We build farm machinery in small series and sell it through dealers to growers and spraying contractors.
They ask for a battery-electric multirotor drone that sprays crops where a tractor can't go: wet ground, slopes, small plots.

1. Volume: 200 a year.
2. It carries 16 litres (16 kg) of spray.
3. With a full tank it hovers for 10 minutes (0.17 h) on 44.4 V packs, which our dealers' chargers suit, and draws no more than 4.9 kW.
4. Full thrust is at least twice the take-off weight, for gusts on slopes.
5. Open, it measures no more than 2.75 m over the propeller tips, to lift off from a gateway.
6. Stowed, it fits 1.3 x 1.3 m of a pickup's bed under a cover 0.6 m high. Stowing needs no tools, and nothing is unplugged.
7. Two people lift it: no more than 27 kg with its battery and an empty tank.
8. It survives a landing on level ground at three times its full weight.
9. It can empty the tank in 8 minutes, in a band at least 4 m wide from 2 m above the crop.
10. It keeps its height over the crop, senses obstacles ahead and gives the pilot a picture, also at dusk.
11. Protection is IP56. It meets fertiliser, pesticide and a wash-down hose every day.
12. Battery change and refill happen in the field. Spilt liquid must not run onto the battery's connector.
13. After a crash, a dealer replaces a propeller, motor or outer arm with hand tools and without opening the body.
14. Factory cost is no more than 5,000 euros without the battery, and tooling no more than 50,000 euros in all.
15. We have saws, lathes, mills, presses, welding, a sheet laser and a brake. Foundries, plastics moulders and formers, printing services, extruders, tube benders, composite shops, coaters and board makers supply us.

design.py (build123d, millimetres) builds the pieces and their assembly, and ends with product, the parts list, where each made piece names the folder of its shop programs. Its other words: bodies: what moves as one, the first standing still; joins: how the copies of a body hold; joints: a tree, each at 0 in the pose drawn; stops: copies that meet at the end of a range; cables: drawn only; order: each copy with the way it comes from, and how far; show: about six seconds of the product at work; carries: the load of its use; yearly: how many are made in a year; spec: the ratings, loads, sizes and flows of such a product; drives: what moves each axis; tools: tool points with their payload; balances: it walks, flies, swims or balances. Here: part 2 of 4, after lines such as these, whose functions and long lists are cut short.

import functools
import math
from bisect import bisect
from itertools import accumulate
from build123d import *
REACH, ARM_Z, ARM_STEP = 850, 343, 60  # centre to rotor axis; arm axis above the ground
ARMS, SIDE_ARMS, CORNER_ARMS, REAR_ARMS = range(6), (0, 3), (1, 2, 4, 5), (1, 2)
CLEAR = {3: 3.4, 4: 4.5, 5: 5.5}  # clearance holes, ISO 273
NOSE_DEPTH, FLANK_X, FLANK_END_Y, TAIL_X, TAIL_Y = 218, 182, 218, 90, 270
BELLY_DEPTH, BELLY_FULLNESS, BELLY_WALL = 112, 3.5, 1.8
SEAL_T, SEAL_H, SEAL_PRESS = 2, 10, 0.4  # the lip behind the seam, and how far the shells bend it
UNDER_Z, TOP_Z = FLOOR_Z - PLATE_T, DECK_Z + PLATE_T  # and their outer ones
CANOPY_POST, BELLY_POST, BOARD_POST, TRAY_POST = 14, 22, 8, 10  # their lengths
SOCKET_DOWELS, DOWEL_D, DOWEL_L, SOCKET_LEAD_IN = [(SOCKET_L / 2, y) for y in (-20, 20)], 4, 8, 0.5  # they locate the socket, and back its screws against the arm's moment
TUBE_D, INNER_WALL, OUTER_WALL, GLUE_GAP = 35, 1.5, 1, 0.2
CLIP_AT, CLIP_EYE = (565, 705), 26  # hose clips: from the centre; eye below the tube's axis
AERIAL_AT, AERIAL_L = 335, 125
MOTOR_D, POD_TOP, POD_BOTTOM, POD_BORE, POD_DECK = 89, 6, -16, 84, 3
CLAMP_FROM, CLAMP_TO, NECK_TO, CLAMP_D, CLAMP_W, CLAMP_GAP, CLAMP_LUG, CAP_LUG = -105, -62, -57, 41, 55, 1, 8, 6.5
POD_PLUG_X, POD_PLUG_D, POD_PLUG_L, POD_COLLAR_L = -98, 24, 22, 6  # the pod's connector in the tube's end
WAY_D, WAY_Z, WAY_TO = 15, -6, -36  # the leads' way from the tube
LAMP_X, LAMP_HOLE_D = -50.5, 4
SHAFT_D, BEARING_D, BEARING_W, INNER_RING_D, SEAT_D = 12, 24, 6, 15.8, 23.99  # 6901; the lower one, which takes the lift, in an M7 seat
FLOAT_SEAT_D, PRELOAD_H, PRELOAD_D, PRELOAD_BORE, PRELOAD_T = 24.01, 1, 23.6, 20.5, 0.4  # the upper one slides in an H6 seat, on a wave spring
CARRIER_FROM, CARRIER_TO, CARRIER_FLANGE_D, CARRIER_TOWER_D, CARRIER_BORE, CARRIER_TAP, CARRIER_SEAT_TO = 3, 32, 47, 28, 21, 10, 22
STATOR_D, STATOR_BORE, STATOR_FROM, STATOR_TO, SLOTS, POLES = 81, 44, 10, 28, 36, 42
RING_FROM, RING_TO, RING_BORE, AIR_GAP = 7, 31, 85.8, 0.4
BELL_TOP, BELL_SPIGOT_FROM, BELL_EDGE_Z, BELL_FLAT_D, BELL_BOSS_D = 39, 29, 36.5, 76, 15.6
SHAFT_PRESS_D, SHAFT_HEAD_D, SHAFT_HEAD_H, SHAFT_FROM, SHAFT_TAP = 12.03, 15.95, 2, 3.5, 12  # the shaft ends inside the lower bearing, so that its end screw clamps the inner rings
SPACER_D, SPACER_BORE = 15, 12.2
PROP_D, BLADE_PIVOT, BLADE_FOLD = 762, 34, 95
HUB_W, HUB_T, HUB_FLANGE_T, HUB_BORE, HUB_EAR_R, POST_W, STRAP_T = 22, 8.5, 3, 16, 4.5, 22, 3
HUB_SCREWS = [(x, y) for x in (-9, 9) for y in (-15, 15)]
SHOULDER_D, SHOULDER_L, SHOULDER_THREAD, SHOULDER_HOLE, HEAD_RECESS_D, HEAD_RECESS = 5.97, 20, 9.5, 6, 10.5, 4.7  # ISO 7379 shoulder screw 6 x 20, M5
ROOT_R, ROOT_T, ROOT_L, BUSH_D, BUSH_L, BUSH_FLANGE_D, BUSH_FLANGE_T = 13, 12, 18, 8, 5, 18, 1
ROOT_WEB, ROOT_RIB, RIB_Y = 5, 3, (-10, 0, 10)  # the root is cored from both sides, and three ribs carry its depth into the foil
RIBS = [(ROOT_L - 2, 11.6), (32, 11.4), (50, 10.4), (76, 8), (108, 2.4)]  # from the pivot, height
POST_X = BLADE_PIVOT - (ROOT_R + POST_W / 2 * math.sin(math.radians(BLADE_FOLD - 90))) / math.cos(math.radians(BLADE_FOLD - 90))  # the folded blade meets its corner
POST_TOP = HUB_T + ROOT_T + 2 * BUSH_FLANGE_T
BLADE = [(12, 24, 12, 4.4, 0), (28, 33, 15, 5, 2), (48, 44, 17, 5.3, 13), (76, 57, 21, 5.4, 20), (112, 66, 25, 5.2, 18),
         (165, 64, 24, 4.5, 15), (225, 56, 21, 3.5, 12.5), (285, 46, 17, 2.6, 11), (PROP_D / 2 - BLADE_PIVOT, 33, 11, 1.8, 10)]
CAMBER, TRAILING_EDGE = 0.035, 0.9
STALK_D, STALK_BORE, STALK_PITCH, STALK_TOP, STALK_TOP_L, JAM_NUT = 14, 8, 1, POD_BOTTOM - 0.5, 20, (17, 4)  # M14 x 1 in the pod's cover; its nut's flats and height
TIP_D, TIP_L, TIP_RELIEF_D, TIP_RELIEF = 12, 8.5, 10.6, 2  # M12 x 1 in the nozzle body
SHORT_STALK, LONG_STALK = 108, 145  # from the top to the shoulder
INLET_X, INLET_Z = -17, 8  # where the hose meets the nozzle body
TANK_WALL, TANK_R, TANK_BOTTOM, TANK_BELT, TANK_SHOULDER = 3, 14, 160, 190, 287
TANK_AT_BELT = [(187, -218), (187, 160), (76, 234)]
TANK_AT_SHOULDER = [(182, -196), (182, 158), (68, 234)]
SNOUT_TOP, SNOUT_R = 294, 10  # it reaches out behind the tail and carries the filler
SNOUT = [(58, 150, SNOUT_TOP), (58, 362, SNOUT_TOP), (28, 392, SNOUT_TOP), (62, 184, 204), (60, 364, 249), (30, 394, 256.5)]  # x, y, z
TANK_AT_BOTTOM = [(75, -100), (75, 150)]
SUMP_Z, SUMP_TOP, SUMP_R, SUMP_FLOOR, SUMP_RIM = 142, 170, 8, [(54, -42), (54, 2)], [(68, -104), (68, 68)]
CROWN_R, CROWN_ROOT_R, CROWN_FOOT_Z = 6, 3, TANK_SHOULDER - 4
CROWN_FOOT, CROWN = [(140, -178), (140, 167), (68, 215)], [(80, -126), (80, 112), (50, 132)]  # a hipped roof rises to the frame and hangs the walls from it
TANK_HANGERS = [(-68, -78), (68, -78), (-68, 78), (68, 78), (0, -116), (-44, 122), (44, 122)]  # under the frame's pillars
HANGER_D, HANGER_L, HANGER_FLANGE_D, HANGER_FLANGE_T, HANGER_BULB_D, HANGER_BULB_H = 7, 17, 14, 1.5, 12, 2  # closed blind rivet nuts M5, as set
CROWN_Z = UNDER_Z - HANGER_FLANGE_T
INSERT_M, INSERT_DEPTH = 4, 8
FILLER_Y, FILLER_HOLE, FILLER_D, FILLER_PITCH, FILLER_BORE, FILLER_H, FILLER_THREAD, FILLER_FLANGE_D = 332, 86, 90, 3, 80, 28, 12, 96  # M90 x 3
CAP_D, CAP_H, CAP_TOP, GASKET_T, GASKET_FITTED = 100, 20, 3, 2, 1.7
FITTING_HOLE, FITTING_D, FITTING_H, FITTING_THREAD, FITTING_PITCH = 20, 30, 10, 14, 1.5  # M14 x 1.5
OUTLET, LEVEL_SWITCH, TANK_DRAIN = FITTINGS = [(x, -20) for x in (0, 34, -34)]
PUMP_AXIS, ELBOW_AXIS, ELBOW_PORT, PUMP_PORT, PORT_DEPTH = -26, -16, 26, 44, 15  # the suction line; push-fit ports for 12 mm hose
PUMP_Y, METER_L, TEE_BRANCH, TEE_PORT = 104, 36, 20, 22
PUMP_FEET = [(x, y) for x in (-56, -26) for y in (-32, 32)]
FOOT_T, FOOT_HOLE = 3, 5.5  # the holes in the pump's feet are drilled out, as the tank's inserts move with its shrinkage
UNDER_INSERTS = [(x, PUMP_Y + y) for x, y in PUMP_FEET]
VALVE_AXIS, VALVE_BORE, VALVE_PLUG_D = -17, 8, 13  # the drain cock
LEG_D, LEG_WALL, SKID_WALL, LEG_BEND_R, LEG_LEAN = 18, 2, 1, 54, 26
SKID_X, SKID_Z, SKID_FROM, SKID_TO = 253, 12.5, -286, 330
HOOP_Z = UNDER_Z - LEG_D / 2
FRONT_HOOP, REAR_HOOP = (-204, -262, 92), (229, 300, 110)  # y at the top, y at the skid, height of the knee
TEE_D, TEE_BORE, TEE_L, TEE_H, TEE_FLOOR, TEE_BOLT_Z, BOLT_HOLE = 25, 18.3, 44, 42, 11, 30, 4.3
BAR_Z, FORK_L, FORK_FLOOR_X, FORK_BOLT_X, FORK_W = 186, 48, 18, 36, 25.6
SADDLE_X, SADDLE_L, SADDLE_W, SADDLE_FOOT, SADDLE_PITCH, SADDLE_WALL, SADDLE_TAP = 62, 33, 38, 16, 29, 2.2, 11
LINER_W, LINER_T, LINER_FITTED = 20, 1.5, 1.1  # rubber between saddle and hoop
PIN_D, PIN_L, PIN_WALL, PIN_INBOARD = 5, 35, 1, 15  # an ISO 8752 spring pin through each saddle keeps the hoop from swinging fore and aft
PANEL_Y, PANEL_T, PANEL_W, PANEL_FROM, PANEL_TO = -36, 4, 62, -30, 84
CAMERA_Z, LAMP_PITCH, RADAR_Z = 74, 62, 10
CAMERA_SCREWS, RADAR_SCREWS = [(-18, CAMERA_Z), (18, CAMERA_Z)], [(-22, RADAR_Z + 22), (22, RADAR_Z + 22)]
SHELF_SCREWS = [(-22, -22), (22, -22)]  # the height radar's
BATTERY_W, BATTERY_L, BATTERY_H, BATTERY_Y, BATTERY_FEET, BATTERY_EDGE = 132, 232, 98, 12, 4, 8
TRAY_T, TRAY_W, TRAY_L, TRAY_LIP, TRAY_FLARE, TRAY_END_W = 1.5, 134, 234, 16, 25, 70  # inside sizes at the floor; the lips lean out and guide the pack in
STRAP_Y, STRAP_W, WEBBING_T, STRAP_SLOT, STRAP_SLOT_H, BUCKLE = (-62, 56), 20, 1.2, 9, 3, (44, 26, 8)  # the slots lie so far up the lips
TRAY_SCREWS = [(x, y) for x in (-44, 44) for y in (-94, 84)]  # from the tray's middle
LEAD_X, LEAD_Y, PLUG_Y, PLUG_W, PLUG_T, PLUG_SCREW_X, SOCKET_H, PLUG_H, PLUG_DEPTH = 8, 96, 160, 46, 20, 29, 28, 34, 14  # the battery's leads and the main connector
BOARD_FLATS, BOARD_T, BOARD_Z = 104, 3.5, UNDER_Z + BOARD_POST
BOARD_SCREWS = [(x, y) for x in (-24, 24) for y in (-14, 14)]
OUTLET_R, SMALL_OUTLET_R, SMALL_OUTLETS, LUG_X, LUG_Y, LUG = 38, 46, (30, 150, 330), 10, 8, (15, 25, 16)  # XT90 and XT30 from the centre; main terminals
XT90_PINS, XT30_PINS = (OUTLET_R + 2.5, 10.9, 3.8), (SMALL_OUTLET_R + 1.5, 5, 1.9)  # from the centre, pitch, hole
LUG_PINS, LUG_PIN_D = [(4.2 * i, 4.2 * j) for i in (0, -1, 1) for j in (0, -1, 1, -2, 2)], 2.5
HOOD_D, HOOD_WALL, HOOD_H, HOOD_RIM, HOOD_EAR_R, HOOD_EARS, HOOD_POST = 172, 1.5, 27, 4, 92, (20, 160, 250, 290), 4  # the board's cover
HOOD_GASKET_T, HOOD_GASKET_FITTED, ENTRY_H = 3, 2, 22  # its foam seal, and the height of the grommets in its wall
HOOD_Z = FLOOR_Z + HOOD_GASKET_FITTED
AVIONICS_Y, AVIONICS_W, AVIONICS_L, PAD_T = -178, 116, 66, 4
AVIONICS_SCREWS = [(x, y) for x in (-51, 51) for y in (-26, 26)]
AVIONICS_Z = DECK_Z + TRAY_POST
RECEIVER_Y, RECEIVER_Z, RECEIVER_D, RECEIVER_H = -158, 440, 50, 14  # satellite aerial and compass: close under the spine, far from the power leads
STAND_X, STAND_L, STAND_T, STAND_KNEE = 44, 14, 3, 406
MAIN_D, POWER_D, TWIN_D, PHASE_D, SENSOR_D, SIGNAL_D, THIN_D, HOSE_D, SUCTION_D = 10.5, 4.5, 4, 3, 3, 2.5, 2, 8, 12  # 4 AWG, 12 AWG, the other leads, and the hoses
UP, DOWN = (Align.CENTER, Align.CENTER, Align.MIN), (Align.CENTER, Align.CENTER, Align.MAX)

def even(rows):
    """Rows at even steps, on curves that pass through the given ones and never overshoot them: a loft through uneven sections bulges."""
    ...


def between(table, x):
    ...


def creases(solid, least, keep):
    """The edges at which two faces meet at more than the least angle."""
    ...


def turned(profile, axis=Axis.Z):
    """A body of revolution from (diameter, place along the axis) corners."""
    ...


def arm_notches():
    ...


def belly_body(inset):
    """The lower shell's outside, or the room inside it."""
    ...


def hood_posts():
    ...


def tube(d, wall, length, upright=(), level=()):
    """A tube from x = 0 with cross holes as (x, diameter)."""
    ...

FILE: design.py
SHAFT_OUTSIDE = [(SHAFT_D - 0.8, SHAFT_FROM), (SHAFT_D, SHAFT_FROM + 0.4), (SHAFT_D, CARRIER_TO), (SHAFT_PRESS_D, CARRIER_TO), (SHAFT_PRESS_D, BELL_TOP),
                 (SHAFT_HEAD_D, BELL_TOP), (SHAFT_HEAD_D, BELL_TOP + SHAFT_HEAD_H)]


def make_motor_shaft():
    """Its head holds the bell down and centres the propeller; M5 in its lower end."""
    return turned([(5, SHAFT_FROM), *SHAFT_OUTSIDE, (0, BELL_TOP + SHAFT_HEAD_H), (0, SHAFT_FROM + SHAFT_TAP), (5, SHAFT_FROM + SHAFT_TAP)])


SPACER_L = CARRIER_TO - CARRIER_FROM - 2 * BEARING_W


def ring(d, bore, height):
    with BuildPart() as part:
        with BuildSketch():
            Circle(d / 2)
            Circle(bore / 2, mode=Mode.SUBTRACT)
        extrude(amount=height)
    return part.part


def make_bearing_spacer():
    return ring(SPACER_D, SPACER_BORE, SPACER_L)


# ======== Propellers


def hub_bar():
    with BuildSketch() as bar:
        SlotCenterToCenter(2 * BLADE_PIVOT, HUB_W)
    return bar.sketch


def hub_plan():
    bar, (x, y) = hub_bar(), HUB_SCREWS[-1]
    with BuildSketch() as plan:
        add(bar)
        RectangleRounded(2 * (x + HUB_EAR_R), 2 * (y + HUB_EAR_R), HUB_EAR_R)
        fillet([v for v in plan.vertices() if abs(abs(v.Y) - HUB_W / 2) < 0.01 and abs(v.X) < BLADE_PIVOT - 1], 3.5)
    return plan.sketch


def make_propeller_hub():
    bar, plan = hub_bar(), hub_plan()
    with BuildPart() as hub:
        extrude(plan, HUB_FLANGE_T)
        extrude(bar, HUB_T)
        Box(2 * POST_X, POST_W, POST_TOP, align=UP)
        Hole(HUB_BORE / 2)
        with Locations(*HUB_SCREWS):
            Hole(CLEAR[3] / 2)
        with GridLocations(2 * BLADE_PIVOT, 0, 2, 1):
            Hole(SHOULDER_HOLE / 2)
            Cylinder(HEAD_RECESS_D / 2, HEAD_RECESS, align=UP, mode=Mode.SUBTRACT)
    return hub.part


def make_hub_strap():
    bar = hub_bar()
    with BuildPart() as strap:
        extrude(bar, STRAP_T)
        with GridLocations(2 * BLADE_PIVOT, 0, 2, 1):
            Hole(SHOULDER_HOLE / 2)
    return strap.part


def blade_rows():
    return [row[:5] for row in even([(*row, 0, 0) for row in BLADE])[::2]]


def blade_point(row, f, side):
    """A point of a section, f of the chord behind the leading edge: on its back (1), its face (-1) or its camber line (0)."""
    x, chord, lead, thick, pitch = row
    half = 5 * (thick - TRAILING_EDGE / 2) * (0.2969 * math.sqrt(f) - 0.126 * f - 0.3516 * f**2 + 0.2843 * f**3 - 0.1036 * f**4) + TRAILING_EDGE / 2 * math.sqrt(f)
    y, z = lead - f * chord, CAMBER * chord * min(pitch / 5, 1) * (4 * f * (1 - f) - 0.7) + side * half
    c, s = math.cos(math.radians(pitch)), math.sin(math.radians(pitch))
    return Vector(x, y * c - z * s, y * s + z * c)


def blade_section(row):
    stations = [(1 - math.cos(math.pi * k / 8)) / 2 for k in range(9)]
    points = [blade_point(row, f, 1) for f in stations[:0:-1]] + [blade_point(row, f, -1) for f in stations]
    knots = [-f**0.7 for f in stations[:0:-1]] + [f**0.7 for f in stations]
    return Wire([Edge.make_spline(points, parameters=knots), Edge.make_line(points[-1], points[0])])


def camber_z(x, y):
    """The height of the camber line over a place of the blade's plan."""
    rows = []
    for row in blade_rows():
        line = sorted((point.Y, point.Z) for point in (blade_point(row, k / 16, 0) for k in range(17)))
        rows.append((row[0], between(line, y)))
    return between(rows, x)


def rib_section(x, y, height):
    z, top = camber_z(x, y) * (x > ROOT_L), ROOT_RIB / 2 - 0.4
    corners = [(ROOT_RIB / 2, 0), (top, height / 2), (-top, height / 2), (-ROOT_RIB / 2, 0), (-top, -height / 2), (top, -height / 2)]
    return Wire.make_polygon([(x, y + across, z + up) for across, up in corners])


@functools.cache
def make_anticlockwise_blade():
    """The origin is the pivot."""
    foil = Solid.make_loft([blade_section(row) for row in blade_rows()])
    ribs = [Solid.make_loft([rib_section(x, y, height) for x, height in RIBS]) for y in RIB_Y]
    with BuildPart() as blade:
        with BuildSketch() as root:
            Circle(ROOT_R)
            Rectangle(ROOT_L, 2 * ROOT_R, align=(Align.MIN, Align.CENTER))
            fillet(root.vertices().group_by(Axis.X)[-1], 1)
        extrude(amount=ROOT_T / 2, taper=1)
        mirror(about=Plane.XY)
        add([foil, *ribs])
        for way in (1, -1):
            with BuildSketch(Plane.XY.offset(way * ROOT_T / 2)) as cores:
                add(root.sketch)
                offset(amount=-ROOT_RIB)
                Circle(BUSH_D / 2 + ROOT_RIB - 0.5, mode=Mode.SUBTRACT)
                Rectangle(4 * ROOT_R, ROOT_RIB, mode=Mode.SUBTRACT)
                Rectangle(ROOT_RIB, 4 * ROOT_R, mode=Mode.SUBTRACT)
                fillet(cores.vertices(), 0.8)
            extrude(amount=-way * (ROOT_T - ROOT_WEB) / 2, taper=1, mode=Mode.SUBTRACT)
        Hole(BUSH_D / 2)
    return blade.part


def make_clockwise_blade():
    other = make_anticlockwise_blade()
    with BuildPart() as blade:
        add(other)
        mirror(about=Plane.XZ, mode=Mode.REPLACE)
    return blade.part


# ======== Nozzle stalks; z = 0 is the top


def stalk_outside(length):
    """From the top down to the tip that the nozzle screws on."""
    return [(STALK_D - 1.2, 0), (STALK_D, -0.6), (STALK_D, -length), (TIP_RELIEF_D, -length), (TIP_RELIEF_D, -length - TIP_RELIEF), (TIP_D, -length - TIP_RELIEF),
            (TIP_D, 0.6 - length - TIP_L), (TIP_D - 1.2, -length - TIP_L)]


def stalk(length):
    return turned([(STALK_BORE, 0), *stalk_outside(length), (STALK_BORE, -length - TIP_L)])


def make_short_stalk():
    return stalk(SHORT_STALK)


def make_long_stalk():
    return stalk(LONG_STALK)


# ======== Tank


def rounded_hull(corners, radius, inset):
    """The convex body over the right half's corners and their mirror images."""
    with BuildPart() as hull:
        ConvexPolyhedron([(side * x, y, z) for x, y, z in corners for side in (1, -1)])
        if inset:
            offset(amount=-inset, kind=Kind.INTERSECTION)
        fillet(creases(hull.solid(), 1, lambda edge: True), radius - inset)
    return hull.part


@functools.cache
def tank_skin(inset):
    """The tank's outside without its inserts' pockets, or the room inside."""
    hull = rounded_hull([(x, y, z) for half, z in ((TANK_AT_BOTTOM, TANK_BOTTOM), (TANK_AT_BELT, TANK_BELT), (TANK_AT_SHOULDER, TANK_SHOULDER)) for x, y in half], TANK_R, inset)
    sump = rounded_hull([(x, y, z) for half, z in ((SUMP_FLOOR, SUMP_Z), (SUMP_RIM, SUMP_TOP), (SUMP_RIM, TANK_BELT)) for x, y in half], SUMP_R, inset)
    snout = rounded_hull(SNOUT, SNOUT_R, inset)
    crown = rounded_hull([(x, y, z) for half, z in ((CROWN_FOOT, TANK_SHOULDER - 2 * TANK_R), (CROWN_FOOT, CROWN_FOOT_Z), (CROWN, CROWN_Z)) for x, y in half], CROWN_R, inset)
    with BuildPart() as skin:
        add([hull, sump, snout, crown])
        fillet(creases(skin.solid(), 5, lambda edge: True), CROWN_ROOT_R + inset)
    return skin.part


@functools.cache
def tank_body(inset):
    """With a pocket under its floor for each of the pump's heat-set inserts."""
    skin, r = tank_skin(inset), (INSERT_M + 1) / 2 + inset
    with BuildPart() as tank:
        add(skin)
        with Locations(*[(x, y, TANK_BOTTOM - 1) for x, y in UNDER_INSERTS]):
            Cylinder(r, INSERT_DEPTH + 1, align=UP, mode=Mode.SUBTRACT)
            with Locations((0, 0, INSERT_DEPTH + 1)):
                Sphere(r, arc_size1=0, align=UP, mode=Mode.SUBTRACT)
    return tank.part


TANK_HOLES = [(FILLER_HOLE, (0, FILLER_Y, SNOUT_TOP)), *[(HANGER_D, (x, y, CROWN_Z)) for x, y in TANK_HANGERS], *[(FITTING_HOLE, (x, y, SUMP_Z)) for x, y in FITTINGS]]


def make_tank():
    """Its holes are cut in a jig after moulding, so that their places don't scatter with the shrinkage."""
    outside, room = tank_body(0), tank_body(TANK_WALL)
    with BuildPart() as tank:
        add(outside)
        add(room, mode=Mode.SUBTRACT)
        for d, place in TANK_HOLES:
            with Locations(place):
                Cylinder(d / 2, 2 * TANK_WALL + 1, mode=Mode.SUBTRACT)
    return tank.part


NECK_OUTSIDE = [(FILLER_HOLE - 0.2, -TANK_WALL), (FILLER_HOLE - 0.2, 0), (FILLER_FLANGE_D, 0), (FILLER_FLANGE_D, 4), (FILLER_HOLE, 4), (FILLER_HOLE, FILLER_H - FILLER_THREAD),
                (FILLER_D, FILLER_H - FILLER_THREAD), (FILLER_D, FILLER_H - 1.5), (FILLER_D - 3, FILLER_H)]
STRAINER_SEAT = [(FILLER_BORE + 2, FILLER_H), (FILLER_BORE + 2, FILLER_H - 3), (FILLER_BORE, FILLER_H - 3)]


def make_filler_neck():
    """Spin welded to the tank's snout at z = 0."""
    return turned([*NECK_OUTSIDE, *STRAINER_SEAT, (FILLER_BORE, -TANK_WALL)])


CAP_OUTSIDE = [(CAP_D, CAP_TOP - CAP_H), (CAP_D, CAP_TOP - 1.5), (CAP_D - 3, CAP_TOP)]
CAP_RELIEF, CAP_RELIEF_D, CAP_FLUTES, CAP_FLUTE_D, VENT_D = 6, FILLER_D + 0.6, 14, 10, 6
CAP_FLUTE_R = CAP_D / 2 - 1.5 + CAP_FLUTE_D / 2


def make_filler_cap():
    """Its gasket lies against z = 0; the hole in the middle takes the air valve."""
    blank = turned([*CAP_OUTSIDE, (VENT_D, CAP_TOP), (VENT_D, 0), (CAP_RELIEF_D, 0), (CAP_RELIEF_D, -CAP_RELIEF), (FILLER_D, -CAP_RELIEF), (FILLER_D, CAP_TOP - CAP_H)])
    with BuildPart() as cap:
        add(blank)
        with PolarLocations(CAP_FLUTE_R, CAP_FLUTES):
            Hole(CAP_FLUTE_D / 2)
    return cap.part


FITTING_OUTSIDE = [(FITTING_HOLE - 0.2, TANK_WALL), (FITTING_HOLE - 0.2, 0), (FITTING_D, 0), (FITTING_D, 1 - FITTING_H), (FITTING_D - 2, -FITTING_H)]


def make_tank_fitting():
    """Spin welded under the sump at z = 0."""
    return turned([(FITTING_THREAD, TANK_WALL), *FITTING_OUTSIDE, (FITTING_THREAD, -FITTING_H)])


# ======== Undercarriage


def leg_x(z):
    return SKID_X - (z - SKID_Z) * math.tan(math.radians(LEG_LEAN))


def hoop_corners(top_y, foot_y, knee_z):
    """The centre line's corners, from the right foot over the top to the left one."""
    foot_z = SKID_Z + TEE_FLOOR * math.cos(math.radians(LEG_LEAN))
    right = [Vector(leg_x(z), y, z) for y, z in ((foot_y, foot_z), (foot_y, knee_z), (top_y, HOOP_Z))]
    return right + [Vector(-p.X, p.Y, p.Z) for p in reversed(right)]


def tee_place(side, y):
    return Location((side * SKID_X, y, SKID_Z), (0, -side * LEG_LEAN, 0))


def bar_plane():
    """On the cross bar's middle: x along it, z up the front hoop."""
    knee, top = hoop_corners(*FRONT_HOOP)[1:3]
    at = knee + (top - knee) * ((BAR_Z - knee.Z) / (top.Z - knee.Z))
    return Plane((0, at.Y, BAR_Z), x_dir=(1, 0, 0), z_dir=(0, top.Y - knee.Y, top.Z - knee.Z))


BAR_X, BAR_Y = leg_x(BAR_Z), bar_plane().origin.Y
BAR_LEAN = math.degrees(math.atan(math.tan(math.radians(LEG_LEAN)) * bar_plane().z_dir.Z))
BAR_L = 2 * (BAR_X - FORK_FLOOR_X)


def on_rear_leg(side, z):
    """On the leg's axis: z runs up it, and y toward the tail."""
    knee, top = (Vector(side * p.X, p.Y, p.Z) for p in hoop_corners(*REAR_HOOP)[1:3])
    return Location(Plane(knee + (top - knee) * ((z - knee.Z) / (top.Z - knee.Z)), x_dir=Vector(0, 1, 0).cross(top - knee), z_dir=top - knee))


def hoop_holes(hoop):
    """Place, direction and diameter of the holes for bolts and pins."""
    feet = [Plane(tee_place(s, hoop[1]) * Pos(0, 0, TEE_BOLT_Z)) for s in (1, -1)]
    bar = [(Vector(s * BAR_X, BAR_Y, BAR_Z), bar_plane().y_dir, BOLT_HOLE) for s in (1, -1) if hoop == FRONT_HOOP]
    pins = [(Vector(s * (SADDLE_X - PIN_INBOARD), hoop[0], HOOP_Z), Vector(0, 1, 0), PIN_D) for s in (1, -1)]
    return [(p.origin, p.x_dir, BOLT_HOLE) for p in feet] + bar + pins


def leg_hoop(hoop):
    corners, holes = hoop_corners(*hoop), hoop_holes(hoop)
    with BuildPart() as part:
        with BuildLine() as path:
            start = corners[0]
            for a, b, c in zip(corners, corners[1:], corners[2:]):
                come, go = (b - a).normalized(), (c - b).normalized()
                short = LEG_BEND_R * math.tan(math.radians(come.get_angle(go) / 2))
                Line(start, b - come * short)
                TangentArc(b - come * short, start := b + go * short, tangent=come)
            Line(start, corners[-1])
        with BuildSketch(Plane(corners[0], z_dir=corners[1] - corners[0])):
            Circle(LEG_D / 2)
            Circle(LEG_D / 2 - LEG_WALL, mode=Mode.SUBTRACT)
        sweep(path=path.wire())
        for at, way, d in holes:
            with Locations(Plane(at, z_dir=way)):
                Cylinder(d / 2, 2 * LEG_D, mode=Mode.SUBTRACT)
    return part.part


def make_front_hoop():
    return leg_hoop(FRONT_HOOP)


def make_rear_hoop():
    return leg_hoop(REAR_HOOP)


SKID_HOLES = [(hoop[1] - SKID_FROM, BOLT_HOLE) for hoop in (FRONT_HOOP, REAR_HOOP)]
BAR_END_HOLES = [(x, BOLT_HOLE) for x in (FORK_BOLT_X - FORK_FLOOR_X, BAR_L - FORK_BOLT_X + FORK_FLOOR_X)]
BAR_MIDDLE_HOLES = [(BAR_L / 2 + s * 20, BOLT_HOLE) for s in (1, -1)]


def make_skid():
    return tube(LEG_D, SKID_WALL, SKID_TO - SKID_FROM, level=SKID_HOLES)


def make_cross_bar():
    return tube(LEG_D, SKID_WALL, BAR_L, level=BAR_END_HOLES, upright=BAR_MIDDLE_HOLES)


def make_skid_tee():
    """The skid runs along y, and the leg comes in from +z."""
    with BuildPart() as tee:
        Cylinder(TEE_D / 2, TEE_L, rotation=(90, 0, 0))
        Cylinder(TEE_D / 2, TEE_H, align=UP)
        Cylinder(TEE_BORE / 2, TEE_L, rotation=(90, 0, 0), mode=Mode.SUBTRACT)
        with Locations((0, 0, TEE_FLOOR)):
            Cylinder(TEE_BORE / 2, TEE_H, align=UP, mode=Mode.SUBTRACT)
        chamfer(tee.edges().filter_by(GeomType.CIRCLE).filter_by(lambda e: e.center(CenterOf.BOUNDING_BOX).length > TEE_L / 2 - 0.1), 0.6)
        with Locations((0, 0, 0), (0, 0, TEE_BOLT_Z)):
            Cylinder(BOLT_HOLE / 2, 2 * TEE_D, rotation=(0, 90, 0), mode=Mode.SUBTRACT)
    return tee.part


def make_bar_fork():
    """Straddles the leg at the origin; the cross bar comes in from -x."""
    leg = Rot(0, -BAR_LEAN, 0)
    with BuildPart() as fork:
        with BuildSketch(Plane.YZ):
            Circle(TEE_D / 2)
        extrude(amount=-FORK_L)
        with BuildSketch(Plane(leg * Rot(90, 0, 0))):
            with Locations((-2, 0)):
                RectangleRounded(22, 30, 3)
        extrude(amount=FORK_W / 2, both=True)
        with BuildSketch(Plane(leg)):
            with Locations((20, 0)):
                SlotCenterToCenter(40, TEE_BORE)
        extrude(amount=40, both=True, mode=Mode.SUBTRACT)
        with BuildSketch(Plane.YZ.offset(-FORK_FLOOR_X)):
            Circle(TEE_BORE / 2)
        extrude(amount=-FORK_L, mode=Mode.SUBTRACT)
        with Locations((0, 0), (-FORK_BOLT_X, 0)):
            Cylinder(BOLT_HOLE / 2, 2 * TEE_D, rotation=(90, 0, 0), mode=Mode.SUBTRACT)
    return fork.part


def u_section(r):
    """A half round below the hoop's axis, with straight sides up to the plate."""
    with BuildSketch() as profile:
        Circle(r)
        Rectangle(2 * r, r, align=(Align.CENTER, Align.MIN))
        with Locations((0, LEG_D / 2)):
            Rectangle(2 * r, r, align=(Align.CENTER, Align.MIN), mode=Mode.SUBTRACT)
    return profile.sketch


SADDLE_R = LEG_D / 2 + LINER_FITTED


def saddle_section():
    """Its feet seat on the plate, and its liner presses the hoop against it."""
    outside, room = u_section(SADDLE_R + SADDLE_WALL), u_section(SADDLE_R)
    with BuildSketch() as profile:
        add(outside)
        with Locations((0, LEG_D / 2)):
            RectangleRounded(SADDLE_W, SADDLE_FOOT, 1, align=(Align.CENTER, Align.MAX))
        add(room, mode=Mode.SUBTRACT)
    return profile.sketch


def make_hoop_saddle():
    """Its screws and the liner's middle lie at x = 0, and x runs outward."""
    profile = saddle_section()
    with BuildPart() as saddle:
        extrude(Plane.YZ.offset(LINER_W / 2) * profile, -SADDLE_L)
        with Locations((0, 0, LEG_D / 2)), GridLocations(0, SADDLE_PITCH, 1, 2):
            Cylinder(4 / 2, SADDLE_TAP, align=DOWN, mode=Mode.SUBTRACT)  # M4
        with Locations((-PIN_INBOARD, 0)):
            Cylinder(PIN_D / 2, SADDLE_W, rotation=(90, 0, 0), mode=Mode.SUBTRACT)
    return saddle.part

def make_sensor_mount():
    """Sleeved on the cross bar, which runs along x: an upright panel for camera and radar, and a shelf for the height radar."""
    with BuildPart() as mount:
        with BuildSketch(Plane.XZ.offset(-PANEL_Y)):
            with Locations((0, PANEL_FROM)):
                RectangleRounded(PANEL_W, PANEL_TO - PANEL_FROM, 4, align=(Align.CENTER, Align.MIN))
        extrude(amount=PANEL_T)
        with BuildSketch(Plane.XY.offset(PANEL_FROM)):
            with Locations((0, PANEL_Y - 1)):
                Rectangle(PANEL_W - 8, 23, align=(Align.CENTER, Align.MIN))
        extrude(amount=PANEL_T)
        with BuildSketch(Plane.YZ.offset(8), Plane.YZ.offset(-11)):
            Polygon((PANEL_Y, PANEL_FROM + 1), (-15, PANEL_FROM + 1), (0, -8), (0, 10), (PANEL_Y, 60), align=None)
        extrude(amount=3)
        Cylinder(TEE_D / 2, PANEL_W - 4, rotation=(0, 90, 0))
        Cylinder(TEE_BORE / 2, PANEL_W, rotation=(0, 90, 0), mode=Mode.SUBTRACT)
        with Locations(*[Location((x - BAR_L / 2, 0, 0), bar_plane().location.orientation) for x, d in BAR_MIDDLE_HOLES]):
            Cylinder(BOLT_HOLE / 2, TEE_D + 2, mode=Mode.SUBTRACT)
        with Locations(*[(x, PANEL_Y, z) for x, z in CAMERA_SCREWS + RADAR_SCREWS]):
            Cylinder(CLEAR[3] / 2, 10, rotation=(90, 0, 0), mode=Mode.SUBTRACT)
        with Locations(*[(x, y, PANEL_FROM) for x, y in SHELF_SCREWS]):
            Cylinder(CLEAR[3] / 2, 10, mode=Mode.SUBTRACT)
    return mount.part


# ======== Trays and board

TRAY_VENTS = [(s * 25, y, s * 30) for s in (1, -1) for y in range(-70, 71, 14)]  # x, y, slant
TRAY_VENT = (40, 6)
TRAY_SIDE_L = TRAY_L - 24


def tray_openings():
    with BuildSketch() as openings:
        with Locations(*[Location((x, y, 0), (0, 0, slant)) for x, y, slant in TRAY_VENTS]):
            SlotOverall(*TRAY_VENT)
        with Locations(*TRAY_SCREWS):
            Circle(CLEAR[4] / 2)
    return openings.sketch


def lip(span):
    """The right lip's underside where its bend ends: x runs up the lip, z toward the battery."""
    centre = Vector(span / 2 - TRAY_T, 0, 2 * TRAY_T)
    slope = Plane(Rot(0, TRAY_FLARE - 90, 0))
    return Plane(centre - slope.z_dir * 2 * TRAY_T, x_dir=slope.x_dir, z_dir=slope.z_dir)


def on_lip(span, along, inward):
    point = lip(span).from_local_coords((along, 0, inward))
    return point.X, point.Z


def tray_section(span):
    foot = span / 2 - TRAY_T
    with BuildSketch() as profile:
        with BuildLine():
            Line((0, 0), (foot, 0))
            TangentArc((foot, 0), on_lip(span, 0, 0), tangent=(1, 0))
            Polyline(*[on_lip(span, along, inward) for along, inward in ((0, 0), (TRAY_LIP, 0), (TRAY_LIP, TRAY_T), (0, TRAY_T))])
            TangentArc((foot, TRAY_T), on_lip(span, 0, TRAY_T), tangent=(1, 0))
            Polyline((foot, TRAY_T), (0, TRAY_T), (0, 0))
        make_face()
        mirror(about=Plane.YZ)
    return profile.sketch


def make_battery_tray():
    """A slotted floor on z = 0 with a flared lip at each side; the straps are sewn through the long lips."""
    openings, across, along = tray_openings(), tray_section(TRAY_W), tray_section(TRAY_L)
    with BuildPart() as tray:
        extrude(Plane.XZ * across, TRAY_SIDE_L / 2, both=True)
        with BuildSketch(lip(TRAY_W)):
            with Locations(*[(STRAP_SLOT, y) for y in STRAP_Y]):
                SlotCenterToCenter(STRAP_W + 1, STRAP_SLOT_H, rotation=90)
        extrude(amount=TRAY_T, mode=Mode.SUBTRACT)
        split(bisect_by=Plane.YZ)
        mirror(about=Plane.YZ)
        extrude(Plane.YZ * along, TRAY_END_W / 2, both=True)
        extrude(openings, TRAY_T, dir=(0, 0, 1), mode=Mode.SUBTRACT)
    return tray.part


def make_avionics_tray():
    with BuildPart() as tray:
        with BuildSketch():
            RectangleRounded(AVIONICS_W, AVIONICS_L, 7)
            with Locations(*AVIONICS_SCREWS):
                Circle(CLEAR[3] / 2, mode=Mode.SUBTRACT)
            with GridLocations(92, 0, 2, 1):
                SlotOverall(30, 8, rotation=90, mode=Mode.SUBTRACT)
        extrude(amount=TRAY_T)
    return tray.part


def make_receiver_stand():
    """A portal over the flight controller's ports, on the tray's two rear screws; z = 0 is the tray's top."""
    foot_x, foot_y = AVIONICS_SCREWS[-1]
    knee, top, shoulder = STAND_KNEE - AVIONICS_Z - TRAY_T, RECEIVER_Z - AVIONICS_Z - TRAY_T, RECEIVER_D / 2 - 8
    half = [(shoulder, top), (STAND_X + STAND_T, knee), (STAND_X + STAND_T, STAND_T), (foot_x + 5, STAND_T), (foot_x + 5, 0), (STAND_X, 0), (STAND_X, knee - 1), (shoulder - 1, top - STAND_T)]
    with BuildPart() as stand:
        with BuildSketch(Plane.XZ.offset(-foot_y)):
            Polygon(*half, *[(-x, z) for x, z in reversed(half)], align=None)
        extrude(amount=STAND_L / 2, both=True)
        with Locations((0, RECEIVER_Y - AVIONICS_Y, top)):
            Cylinder(shoulder + 2, STAND_T, align=DOWN)
        with Locations((foot_x, foot_y), (-foot_x, foot_y)):
            Cylinder(CLEAR[3] / 2, 3 * STAND_T, mode=Mode.SUBTRACT)
    return stand.part


def entry_block(leads):
    """A split grommet's outside: it stands on z = 0 in the hood's wall and holds leads as (y, diameter)."""
    width = 2 * max(abs(y) + d / 2 for y, d in leads) + 5
    with BuildPart() as block:
        with Locations((HOOD_D / 2 - 1.5, 0)):
            Box(8, width, ENTRY_H, align=UP)
    return block.part


ARM_ENTRY, SMALL_ENTRY, MAIN_ENTRY = [(s * XT90_PINS[1] / 2, POWER_D) for s in (1, -1)], [(0, TWIN_D)], [(s * LEAD_X, MAIN_D) for s in (1, -1)]
ENTRIES = [*[(ARM_STEP * k, ARM_ENTRY) for k in ARMS], *[(turn, SMALL_ENTRY) for turn in SMALL_OUTLETS], (90, MAIN_ENTRY)]


def make_board_hood():
    """Shuts the board and its plugs in against spray and hose water; its rim lies on z = 0, on a gasket."""
    r, notches = HOOD_D / 2, [Rot(0, 0, turn) * entry_block(leads) for turn, leads in ENTRIES]
    ear_z = UNDER_Z + BOARD_POST - HOOD_Z
    shell = turned([(HOOD_D - 2 * HOOD_RIM, 0), (HOOD_D, 0), (HOOD_D, HOOD_H - 2), (HOOD_D - 4, HOOD_H), (0, HOOD_H), (0, HOOD_H - HOOD_WALL), (HOOD_D - 5, HOOD_H - HOOD_WALL),
                    (HOOD_D - 2 * HOOD_WALL, HOOD_H - 2.6), (HOOD_D - 2 * HOOD_WALL, HOOD_RIM), (HOOD_D - 2 * HOOD_RIM, HOOD_WALL)])
    with BuildPart() as hood:
        add(shell)
        with BuildSketch(Plane.XY.offset(ear_z)):
            with Locations(*[Rot(0, 0, turn) * Pos(HOOD_EAR_R - 4, 0) for turn in HOOD_EARS]):
                SlotCenterToCenter(8, 9)
            Circle(r - HOOD_WALL / 2, mode=Mode.SUBTRACT)
            with Locations(*hood_posts()):
                Circle(CLEAR[3] / 2, mode=Mode.SUBTRACT)
        extrude(amount=HOOD_POST)
        add(notches, mode=Mode.SUBTRACT)
    return hood.part


def make_hood_gasket():
    """Foam on the bottom plate, squeezed by a third under the hood's rim and its grommets."""
    return ring(HOOD_D + 5, HOOD_D - 13, HOOD_GASKET_T)


def make_distribution_board():
    with BuildPart() as board:
        with BuildSketch():
            RegularPolygon(BOARD_FLATS / 2, 6, major_radius=False, rotation=30)
            with Locations(*BOARD_SCREWS):
                Circle(3.2 / 2, mode=Mode.SUBTRACT)
            with Locations(*[(s * LUG_X + x, LUG_Y + y) for s in (1, -1) for x, y in LUG_PINS]):
                Circle(LUG_PIN_D / 2, mode=Mode.SUBTRACT)
            for turns, (r, pitch, d) in (([ARM_STEP * k for k in ARMS], XT90_PINS), (SMALL_OUTLETS, XT30_PINS)):
                with Locations(*[Rot(0, 0, turn) * Pos(r, s * pitch / 2) for turn in turns for s in (1, -1)]):
                    Circle(d / 2, mode=Mode.SUBTRACT)
        extrude(amount=BOARD_T)
    return board.part


# ======== Bought parts

TIGHT = 0.06  # by which plugs and bushes are larger than their seats
CAP_HEAD = {3: (5.5, 3, 2.5), 4: (7, 4, 3), 5: (8.5, 5, 4)}  # ISO 4762: head, its height, key
BUTTON_HEAD = {3: (5.7, 1.65, 2), 4: (7.6, 2.2, 2.5), 5: (9.5, 2.75, 3)}  # ISO 7380
LOCKNUT = {4: (7, 3.2, 5), 5: (8, 4.7, 6.2)}  # ISO 10511: across flats, hexagon's height, whole height


@functools.cache
def screw(m, length, heads="cap"):
    d, h, key = (CAP_HEAD if heads == "cap" else BUTTON_HEAD)[m]
    head = [(d, h - 0.3), (d - 0.6, h)] if heads == "cap" else [(d, 0.15 * h), (0.85 * d, 0.55 * h), (0.5 * d, h)]
    blank = turned([(0, -length), (0.77 * m, -length), (m, 0.12 * m - length), (m, 0), (d, 0), *head, (0, h)])
    with BuildPart() as part:
        add(blank)
        with BuildSketch(Plane.XY.offset(h)):
            RegularPolygon(key / 2, 6, major_radius=False)
        extrude(amount=-0.55 * h, mode=Mode.SUBTRACT)
    return part.part


def button(m, length):
    return screw(m, length, "button")


@functools.cache
def locknut(m):
    flats, hexagon, height = LOCKNUT[m]
    with BuildPart() as nut:
        with BuildSketch():
            RegularPolygon(flats / 2, 6, major_radius=False)
        extrude(amount=hexagon)
        Cylinder(flats / 2 - 0.3, height, align=UP)
        Hole(m / 2)
    return nut.part


def make_blade_bolt():
    """The plain shoulder fills hub, bushes and strap; only the nut lies on the thread."""
    end = -SHOULDER_L - SHOULDER_THREAD
    blank = turned([(0, end), (4, end), (5, end + 0.5), (5, -SHOULDER_L), (SHOULDER_D, -SHOULDER_L), (SHOULDER_D, 0), (10, 0), (10, 4), (9, 4.5), (0, 4.5)])
    with BuildPart() as bolt:
        add(blank)
        with BuildSketch(Plane.XY.offset(4.5)):
            RegularPolygon(3 / 2, 6, major_radius=False)
        extrude(amount=-2.4, mode=Mode.SUBTRACT)
    return bolt.part


def dowel(length):
    return turned([(0, 0), (DOWEL_D - 0.8, 0), (DOWEL_D, 0.4), (DOWEL_D, length - 0.4), (DOWEL_D - 0.8, length), (0, length)])


def make_hoop_spring_pin():
    """Slotted, and closed by its hole."""
    with BuildPart() as pin:
        Cylinder((PIN_D + TIGHT) / 2, PIN_L)
        chamfer(pin.edges().filter_by(GeomType.CIRCLE), 0.5)
        Hole(PIN_D / 2 - PIN_WALL)
        Box(PIN_D, 0.3, PIN_L, align=(Align.MIN, Align.CENTER, Align.CENTER), mode=Mode.SUBTRACT)
    return pin.part


def make_hanger_insert():
    """A closed rivet nut as set: the frame's bolt clamps its flange, and the tank's wall lies between flange and bulb."""
    wall, bulb, end = -HANGER_FLANGE_T - TANK_WALL, -HANGER_FLANGE_T - TANK_WALL - HANGER_BULB_H, -HANGER_FLANGE_T - HANGER_L
    return turned([(5.6, 0), (HANGER_FLANGE_D, 0), (HANGER_FLANGE_D, -HANGER_FLANGE_T), (HANGER_D, -HANGER_FLANGE_T), (HANGER_D, wall), (HANGER_BULB_D, wall), (HANGER_BULB_D, bulb), (HANGER_D, bulb),
                   (HANGER_D, end), (0, end), (0, end + 1), (5, end + 1), (5, bulb), (5.6, bulb)])


def make_bearing_spring():
    """Three waves, which stand higher than their gap."""
    rise = PRELOAD_H - PRELOAD_T + 2 * 0.15
    with BuildPart() as wave:
        for angle in range(0, 61, 10):
            with BuildSketch(Plane(Rot(0, 0, angle) * Location(Plane.XZ))):
                with Locations((PRELOAD_BORE / 2, rise * (1 - math.cos(math.radians(3 * angle))) / 2 - 0.15)):
                    Rectangle((PRELOAD_D - PRELOAD_BORE) / 2, PRELOAD_T, align=(Align.MIN, Align.MIN))
        loft(ruled=True)
        mirror(about=Plane.XZ)
    with BuildPart() as spring:
        with PolarLocations(0, 3):
            add(wave.part)
    return spring.part


def make_pod_socket():
    """Its mouth lies on x = 0, and its rubber collar shuts the tube."""
    collar = TUBE_D - 2 * OUTER_WALL + TIGHT
    return turned([(0, -POD_PLUG_L), (POD_PLUG_D, -POD_PLUG_L), (POD_PLUG_D, -POD_COLLAR_L), (collar - 2, -POD_COLLAR_L), (collar, 1 - POD_COLLAR_L), (collar, 0), (POD_PLUG_D - 4, 0),
                   (POD_PLUG_D - 4, -10), (0, -10)], Axis.X)


def make_pod_plug():
    return turned([(0, -10), (POD_PLUG_D - 5, -10), (POD_PLUG_D - 4 + TIGHT, -9.5), (POD_PLUG_D - 4 + TIGHT, 0), (POD_PLUG_D, 0), (POD_PLUG_D, POD_PLUG_L), (0, POD_PLUG_L)], Axis.X)


def case(size, r=3, edge=1):
    """A sealed housing that stands on z = 0."""
    with BuildPart() as part:
        with BuildSketch():
            RectangleRounded(size[0], size[1], min(r, min(size[:2]) / 2 - 0.1))
        extrude(amount=size[2])
        chamfer(part.faces().sort_by(Axis.Z)[-1].edges(), edge)
    return part.part


def grommet(bore, hole, d, wall, below, above):
    """Its groove takes a wall that lies on z = 0."""
    return turned([(bore, -below), (d, -below), (d, 0), (hole + TIGHT, 0), (hole + TIGHT, wall), (d, wall), (d, wall + above), (bore, wall + above)])


def seam_seals():
    """Lengths of lip strip from arm to arm, inside the shells' seam: nose, front side, rear side and tail."""
    rim, notches = belly_body(BELLY_WALL).faces().filter_by(Plane.XY).sort_by(Axis.Z)[-1], arm_notches()
    size = rim.bounding_box().size
    outside, inside = (rim.transform_geometry(Matrix([[1 + 2 * by / size.X, 0, 0, 0], [0, 1 + 2 * by / size.Y, 0, 0], [0, 0, 1, 0], [0, 0, 0, 1]])) for by in (SEAL_PRESS, SEAL_PRESS - SEAL_T))
    with BuildPart() as strip:
        extrude(outside, SEAL_H / 2, both=True)
        extrude(inside, SEAL_H, both=True, mode=Mode.SUBTRACT)
        add(notches, mode=Mode.SUBTRACT)
    return [piece for piece in strip.solids().sort_by(Axis.Y) if piece.center().X > -FLANK_X / 2]


def make_saddle_liner():
    outside, room = u_section(SADDLE_R), u_section(SADDLE_R - LINER_T)
    with BuildPart() as liner:
        with BuildSketch(Plane.YZ):
            add(outside)
            add(room, mode=Mode.SUBTRACT)
        extrude(amount=LINER_W / 2, both=True)
    return liner.part


def make_cable_bush():
    """Lines the way from the tube into the pod; the lamp's lead leaves through its split."""
    length = -CLAMP_TO - POD_BORE / 2 + 1
    blank = turned([(13.4, 0.5), (14, 0), (WAY_D + TIGHT, 0), (WAY_D + TIGHT, length), (13.4, length)], Axis.X)
    with BuildPart() as bush:
        add(blank)
        with Locations((6, 0)):
            Box(length, LAMP_HOLE_D, WAY_D, align=(Align.MIN, Align.CENTER, Align.MAX), mode=Mode.SUBTRACT)
    return bush.part


def make_stalk_nut():
    with BuildPart() as nut:
        with BuildSketch():
            RegularPolygon(JAM_NUT[0] / 2, 6, major_radius=False)
            Circle(STALK_D / 2, mode=Mode.SUBTRACT)
        extrude(amount=-JAM_NUT[1])
    return nut.part


def make_stator_core():
    with BuildPart() as core:
        with BuildSketch(Plane.XY.offset(STATOR_FROM)):
            Circle(STATOR_D / 2)
            with PolarLocations(33.5, SLOTS):
                Polygon((-5, -1.1), (5.5, -2), (5.5, -0.8), (8, -0.8), (8, 0.8), (5.5, 0.8), (5.5, 2), (-5, 1.1), align=None, mode=Mode.SUBTRACT)
            Circle(STATOR_BORE / 2, mode=Mode.SUBTRACT)
        extrude(amount=STATOR_TO - STATOR_FROM)
    return core.part


def make_winding():
    """A coil round each tooth, and the ring of leads that joins them."""
    with BuildPart() as winding:
        with BuildSketch(Plane.XY.offset(STATOR_FROM - 2.5)):
            with PolarLocations(33.5, SLOTS, 180 / SLOTS):
                Polygon((-4.5, -2.3), (5, -3.15), (5, 3.15), (-4.5, 2.3), align=None)
        extrude(amount=STATOR_TO - STATOR_FROM + 5)
        with BuildSketch(Plane.XY.offset(STATOR_FROM)):
            with PolarLocations(33.5, SLOTS, 180 / SLOTS):
                Rectangle(14, 3.1)
        extrude(amount=STATOR_TO - STATOR_FROM, mode=Mode.SUBTRACT)
        with BuildSketch(Plane.XY.offset(STATOR_FROM - 2)):
            Circle(29.6)
            Circle(26, mode=Mode.SUBTRACT)
        extrude(amount=2)
    return winding.part


def make_magnet_ring():
    inside = STATOR_D / 2 + AIR_GAP
    with BuildPart() as rotor:
        with BuildSketch(Plane.XY.offset(RING_FROM)):
            Circle(MOTOR_D / 2)
            Circle(RING_BORE / 2, mode=Mode.SUBTRACT)
        extrude(amount=RING_TO - RING_FROM)
        with BuildSketch(Plane.XY.offset(STATOR_FROM)):
            with PolarLocations(inside, POLES):
                Rectangle(RING_BORE / 2 - inside + 0.5, 5, align=(Align.MIN, Align.CENTER))
        extrude(amount=STATOR_TO - STATOR_FROM)
    return rotor.part


def make_speed_controller():
    """Heat spreader on z = 0, six switches, the board, and its two capacitors."""
    with BuildPart() as controller:
        with BuildSketch():
            RectangleRounded(48, 52, 6)
        extrude(amount=1)
        with Locations((0, 0, 1)):
            with GridLocations(20, 15, 2, 3):
                Box(12, 10, 2.3, align=UP)
        with BuildSketch(Plane.XY.offset(3.3)):
            RectangleRounded(52, 56, 8)
        extrude(amount=1.6)
        with Locations((0, 19, 9.5), (0, -19, 9.5)):
            Cylinder(5, 28, rotation=(0, 90, 0))
        with Locations((0, 0, 4.9)):
            Box(10, 10, 1.5, align=UP)
        with Locations((-21, 0, 4.9), (21, 0, 4.9)):
            Box(8, 22, 7, align=UP)
    return controller.part


def make_nozzle_body():
    """Hangs from z = 0: a socket for the stalk, the anti-drip valve toward +x, and a bayonet below."""
    stem = turned([(TIP_D, 0), (18, 0), (18, -40), (15, -40), (15, -52), (5, -52), (5, -12), (0, -12), (0, -9), (TIP_D, -9)])
    with BuildPart() as nozzle:
        add(stem)
        with BuildSketch(Plane.YZ.offset(5)):
            with Locations((0, -28)):
                Circle(7.5)
        extrude(amount=10)
        with BuildSketch(Plane.YZ.offset(15)):
            with Locations((0, -28)):
                RegularPolygon(10, 10)
        extrude(amount=11)
        with Locations((-7.5, 0, -15)):
            Cylinder(4.5, 5, rotation=(0, 90, 0))
        with Locations((-9, 0, -15)):
            Cylinder(2, 16, rotation=(0, 90, 0), mode=Mode.SUBTRACT)
    return nozzle.part


def make_nozzle_inlet():
    with BuildPart() as inlet:
        with Locations((INLET_X, 0, -15)):
            Sphere(6, rotation=(90, 0, 0))
            Cylinder(5.5, INLET_Z + 15, align=UP)
            Cylinder(4, -10 - INLET_X, rotation=(0, 90, 0), align=UP)
            Cylinder(2.5, 40, align=UP, mode=Mode.SUBTRACT)
            Cylinder(2, 20, rotation=(0, 90, 0), align=UP, mode=Mode.SUBTRACT)
    return inlet.part


def make_nozzle_cap():
    """A winged bayonet cap with its flat fan tip."""
    shell = turned([(15, -41), (23, -41), (23, -57), (14, -61), (10, -61), (8, -70), (1.2, -70), (5, -66), (5, -52), (15, -52)])
    with BuildPart() as cap:
        add(shell)
        with Locations((13, 0, -50), (-13, 0, -50)):
            Box(7, 3, 12)
    return cap.part


def make_hose_clip():
    with BuildPart() as clip:
        with BuildSketch(Plane.YZ):
            Circle(TUBE_D / 2 + 1.6)
            with Locations((0, -CLIP_EYE)):
                Circle(6)
            Rectangle(6, CLIP_EYE, align=(Align.CENTER, Align.MAX))
            Circle(TUBE_D / 2, mode=Mode.SUBTRACT)
            with Locations((0, -CLIP_EYE)):
                Circle(4.3, mode=Mode.SUBTRACT)
        extrude(amount=5, both=True)
    return clip.part


def make_aerial():
    whip = turned([(0, -18), (13, -18), (13, -50), (10, -56), (9, -AERIAL_L - 15), (5, -AERIAL_L - 18), (0, -AERIAL_L - 18)])
    with BuildPart() as aerial:
        add(whip)
        Cylinder(TUBE_D / 2 + 2.5, 15, rotation=(0, 90, 0))
        Cylinder(TUBE_D / 2, 15, rotation=(0, 90, 0), mode=Mode.SUBTRACT)
    return aerial.part


def make_battery():
    shell = case((BATTERY_W, BATTERY_L, BATTERY_H), 10, BATTERY_EDGE)
    with BuildPart() as battery:
        add(shell)
        with GridLocations(BATTERY_W - 14, 140, 2, 2):
            Box(8, 26, BATTERY_FEET, align=DOWN)
        with Locations((0, 0, BATTERY_H)):
            Box(76, 84, 12, mode=Mode.SUBTRACT)
        with BuildSketch(Plane.XZ):
            with Locations((0, BATTERY_H - 1)):
                RectangleRounded(92, 38, 14)
                RectangleRounded(70, 24, 8, mode=Mode.SUBTRACT)
        extrude(amount=11, both=True)
        with Locations((0, LEAD_Y - BATTERY_Y, BATTERY_H)):
            Box(34, 16, 5, align=UP)
    return battery.part


def make_battery_strap():
    """About the tray's floor: sewn round the bar over a slot of the right lip, up the battery's side, and to the buckle on its top."""
    x, top, t, bar = BATTERY_W / 2, TRAY_T + BATTERY_FEET + BATTERY_H, WEBBING_T, STRAP_SLOT + STRAP_SLOT_H / 2
    eye, loop = ([on_lip(TRAY_W, along, inward) for along, inward in ((bar - by, TRAY_T + by), (bar - by, -by), (TRAY_LIP + by, -by), (TRAY_LIP + by, TRAY_T + by))] for by in (0, t))
    inside = [(x, top - BATTERY_EDGE), (x - BATTERY_EDGE, top), (BUCKLE[0] / 2, top)]
    outside = [(BUCKLE[0] / 2, top + t), (x - BATTERY_EDGE + 0.4 * t, top + t), (x + t, top - BATTERY_EDGE + 0.4 * t)]
    with BuildPart() as strap:
        with BuildSketch(Plane.XZ):
            Polygon(*loop[:3], on_lip(TRAY_W, TRAY_LIP + t, TRAY_T), *outside[::-1], *inside[::-1], loop[3], align=None)
            Polygon(*eye, align=None, mode=Mode.SUBTRACT)
        extrude(amount=STRAP_W / 2, both=True)
    return strap.part


def make_strap_buckle():
    """Pinched at its sides to open; the strap's free end is drawn tight through its ladder."""
    shell = case(BUCKLE, 4, 1.5)
    with BuildPart() as buckle:
        add(shell)
        with GridLocations(0, BUCKLE[1] + 14, 1, 2):
            Cylinder(10, 3 * BUCKLE[2], mode=Mode.SUBTRACT)
        with GridLocations(BUCKLE[0] - 9, 0, 2, 1):
            Box(2.5, STRAP_W, 3 * BUCKLE[2], mode=Mode.SUBTRACT)
    return buckle.part


def make_main_socket():
    with BuildPart() as socket:
        with BuildSketch():
            RectangleRounded(2 * PLUG_SCREW_X + 10, PLUG_T, 3)
        extrude(amount=7)
        with BuildSketch():
            RectangleRounded(PLUG_W, PLUG_T, 3)
        extrude(amount=SOCKET_H)
        with GridLocations(2 * PLUG_SCREW_X, 0, 2, 1):
            Hole(3 / 2)
        with Locations((0, 0, SOCKET_H)):
            Box(PLUG_W - 6, PLUG_T - 5, PLUG_DEPTH, align=DOWN, mode=Mode.SUBTRACT)
        with GridLocations(2 * LEAD_X, 0, 2, 1):
            Cylinder(MAIN_D / 2 + 0.5, 4, align=UP, mode=Mode.SUBTRACT)
    return socket.part


def make_main_plug():
    shell = case((PLUG_W, PLUG_T, PLUG_H), 3, 2)
    with BuildPart() as plug:
        add(shell)
        Box(PLUG_W - 6 + TIGHT, PLUG_T - 5 + TIGHT, PLUG_DEPTH, align=DOWN)
    return plug.part


XT90, XT30 = (27.5, 21, 10.5, 8), (14, 10, 5.2, 0)  # length, width, height, and how much of the length is the bent contacts'
PLUG_BODY = {XT90: 14, XT30: 10}


def outlet(size):
    """A board socket from x = 0, open toward +x."""
    l, w, h, contacts = size
    with BuildPart() as socket:
        with Locations((l, 0)):
            Box(l - contacts, w, h, align=(Align.MAX, Align.CENTER, Align.MIN))
        if contacts:
            with GridLocations(0, XT90_PINS[1], 1, 2):
                Box(contacts, 4.5, h - 3, align=(Align.MIN, Align.CENTER, Align.MIN))
        with Locations((l, 0, h / 2)):
            Box(7, w - 2, h - 2, align=(Align.MAX, Align.CENTER, Align.CENTER), mode=Mode.SUBTRACT)
    return socket.part


def plug(size):
    l, w, h, contacts = size
    with BuildPart() as part:
        with Locations((l, 0, h / 2)):
            Box(7, w - 2 + TIGHT, h - 2 + TIGHT, align=(Align.MAX, Align.CENTER, Align.CENTER))
            Box(PLUG_BODY[size], w, h, align=(Align.MIN, Align.CENTER, Align.CENTER))
    return part.part


def hood_grommet(leads, z):
    """Slit from below, so that it goes over leads that have their plugs on."""
    block = entry_block(leads)
    with BuildPart() as part:
        add(block)
        for y, d in leads:
            with Locations((HOOD_D / 2, y, z - HOOD_Z)):
                Cylinder(d / 2, 20, rotation=(0, 90, 0), mode=Mode.SUBTRACT)
    return part.part


def make_camera():
    """Its back lies on y = 0, and it looks toward -y: a lamp at each end and the lens between."""
    with BuildPart() as camera:
        with BuildSketch(Plane.XZ):
            SlotCenterToCenter(LAMP_PITCH, 30)
        extrude(amount=14)
        with BuildSketch(Plane.XZ):
            with GridLocations(LAMP_PITCH, 0, 2, 1):
                Circle(20)
            Circle(8)
        extrude(amount=24)
        with BuildSketch(Plane.XZ.offset(21)):
            with GridLocations(LAMP_PITCH, 0, 2, 1):
                Circle(10.5)
            Circle(5)
        extrude(amount=3, mode=Mode.SUBTRACT)
        with Locations(*[(x, 0, 0) for x, z in CAMERA_SCREWS]):
            Cylinder(3 / 2, 16, rotation=(90, 0, 0), mode=Mode.SUBTRACT)
    return camera.part


def radar(size, screws):
    shell = case(size, 6, 2.5)
    with BuildPart() as part:
        add(shell)
        with Locations(*screws):
            Cylinder(3 / 2, 8, align=UP, mode=Mode.SUBTRACT)
    return part.part


def make_pump():
    """Its feet lie on z = 0 and it hangs below; the motor points to -x, the push-fit ports along y."""
    with BuildPart() as pump:
        with BuildSketch():
            with Locations((-41, 0)):
                RectangleRounded(44, 76, 5)
            with Locations(*PUMP_FEET):
                Circle(FOOT_HOLE / 2, mode=Mode.SUBTRACT)
        extrude(amount=-FOOT_T)
        with BuildSketch(Plane.YZ.offset(-30)):
            with Locations((0, PUMP_AXIS)):
                Circle(24)
        extrude(amount=-70)
        with BuildSketch(Plane.YZ.offset(-30)):
            with Locations((0, PUMP_AXIS - 1)):
                RectangleRounded(52, 50, 9)
        extrude(amount=53)
        with Locations((0, 0, PUMP_AXIS)):
            Cylinder(10.5, 2 * PUMP_PORT, rotation=(90, 0, 0))
            Cylinder(3.25, 2 * PUMP_PORT, rotation=(90, 0, 0), mode=Mode.SUBTRACT)
            with GridLocations(0, 2 * PUMP_PORT - PORT_DEPTH, 1, 2):
                Cylinder(SUCTION_D / 2, PORT_DEPTH, rotation=(90, 0, 0), mode=Mode.SUBTRACT)
        with BuildSketch(Plane.YZ.offset(-12)):
            with Locations((0, PUMP_AXIS)):
                Circle(15)
        extrude(amount=-78, mode=Mode.SUBTRACT)
        with BuildSketch(Plane.YZ.offset(-8)):
            with Locations((0, PUMP_AXIS)):
                Circle(3)
        extrude(amount=-92, mode=Mode.SUBTRACT)
    return pump.part


def make_pump_rotor():
    """Magnets, shaft and the eccentric that works the diaphragm, along x."""
    shaft = turned([(0, -98), (5.94, -98), (5.94, -89.9), (12, -89.9), (12, -84), (29, -84), (29, -44), (12, -44), (12, -12.1), (5.94, -12.1), (5.94, -8.5), (0, -8.5)], Axis.X)
    with BuildPart() as rotor:
        add(shaft)
        with Locations((-20, 1.5)):
            Cylinder(11, 8, rotation=(0, 90, 0))
    return rotor.part


def make_pump_tee():
    """Pushed on the flow meter's stem, with its mouth at the origin; its branches point along x."""
    with BuildPart() as tee:
        Cylinder(10, TEE_BRANCH + 8, rotation=(-90, 0, 0), align=UP)
        with Locations((0, TEE_BRANCH)):
            Cylinder(7.5, 2 * TEE_PORT, rotation=(0, 90, 0))
            Cylinder(3, 2 * TEE_PORT, rotation=(0, 90, 0), mode=Mode.SUBTRACT)
            with GridLocations(2 * TEE_PORT - 10, 0, 2, 1):
                Cylinder(HOSE_D / 2, 10, rotation=(0, 90, 0), mode=Mode.SUBTRACT)
        Cylinder(SUCTION_D / 2, PORT_DEPTH, rotation=(-90, 0, 0), align=UP, mode=Mode.SUBTRACT)
        Cylinder(2.8, TEE_BRANCH, rotation=(-90, 0, 0), align=UP, mode=Mode.SUBTRACT)
    return tee.part


def make_flow_meter():
    """About its middle, with a stem at each end for a push-fit port."""
    with BuildPart() as meter:
        Cylinder(METER_L / 2 - 1, 24)
        Cylinder(9, METER_L, rotation=(90, 0, 0))
        Cylinder((SUCTION_D + TIGHT) / 2, METER_L + 2 * PORT_DEPTH, rotation=(90, 0, 0))
        Cylinder(4, METER_L + 2 * PORT_DEPTH, rotation=(90, 0, 0), mode=Mode.SUBTRACT)
    return meter.part


def tank_nipple():
    """The thread that rises from z = 0 into a tank fitting, and its hexagon."""
    with BuildPart() as nipple:
        Cylinder(FITTING_THREAD / 2, 9, align=UP)
        with BuildSketch():
            RegularPolygon(19 / 2, 6, major_radius=False)
        extrude(amount=-5)
    return nipple.part


def make_outlet_elbow():
    """It swivels under its hexagon; the hose is pushed in from +y."""
    nipple = tank_nipple()
    with BuildPart() as elbow:
        add(nipple)
        Cylinder(9, 9 - ELBOW_AXIS, align=DOWN)
        with Locations((0, 0, ELBOW_AXIS)):
            Cylinder(8.5, ELBOW_PORT, rotation=(-90, 0, 0), align=UP)
            with Locations((0, ELBOW_PORT)):
                Cylinder(10, PORT_DEPTH, rotation=(90, 0, 0), align=UP)
                Cylinder(SUCTION_D / 2, PORT_DEPTH, rotation=(90, 0, 0), align=UP, mode=Mode.SUBTRACT)
            Cylinder(4, ELBOW_PORT, rotation=(-90, 0, 0), align=UP, mode=Mode.SUBTRACT)
        with Locations((0, 0, ELBOW_AXIS - 5)):
            Cylinder(4.5, 40, align=UP, mode=Mode.SUBTRACT)
    return elbow.part


def make_drain_cock():
    """Its spout points down and takes a hose; the plug lies along x."""
    nipple, spout = tank_nipple(), turned([(0, -5), (15, -5), (15, 2 * VALVE_AXIS + 5), (11, 2 * VALVE_AXIS + 5), (11, 2 * VALVE_AXIS - 6), (0, 2 * VALVE_AXIS - 6)])
    with BuildPart() as cock:
        add([nipple, spout])
        with Locations((0, 0, VALVE_AXIS)):
            Cylinder(VALVE_PLUG_D / 2 + 3, 22, rotation=(0, 90, 0))
            with Locations((8, 0)):
                Cylinder(VALVE_PLUG_D / 2, 16, rotation=(0, -90, 0), align=UP, mode=Mode.SUBTRACT)
            Cylinder(4, 12, rotation=(0, -90, 0), align=UP, mode=Mode.SUBTRACT)
        Hole(VALVE_BORE / 2)
    return cock.part


def make_drain_handle():
    """About the plug's middle, shut: bore and lever lie across the spout."""
    d = VALVE_PLUG_D - 0.06
    core = turned([(0, -18), (7.94, -18), (7.94, -7.95), (d, -7.95), (d, 7.95), (0, 7.95)], Axis.X)
    with BuildPart() as handle:
        add(core)
        with BuildSketch(Plane.YZ.offset(-12)):
            SlotOverall(34, 8)
        extrude(amount=-9)
        Cylinder(VALVE_BORE / 2, 2 * d, rotation=(90, 0, 0), mode=Mode.SUBTRACT)
    return handle.part


def make_level_switch():
    return turned([(0, -14), (12, -14), (12, -6), (19, -6), (19, 0), (FITTING_THREAD, 0), (FITTING_THREAD, 10), (10, 10), (10, 26), (0, 31)])
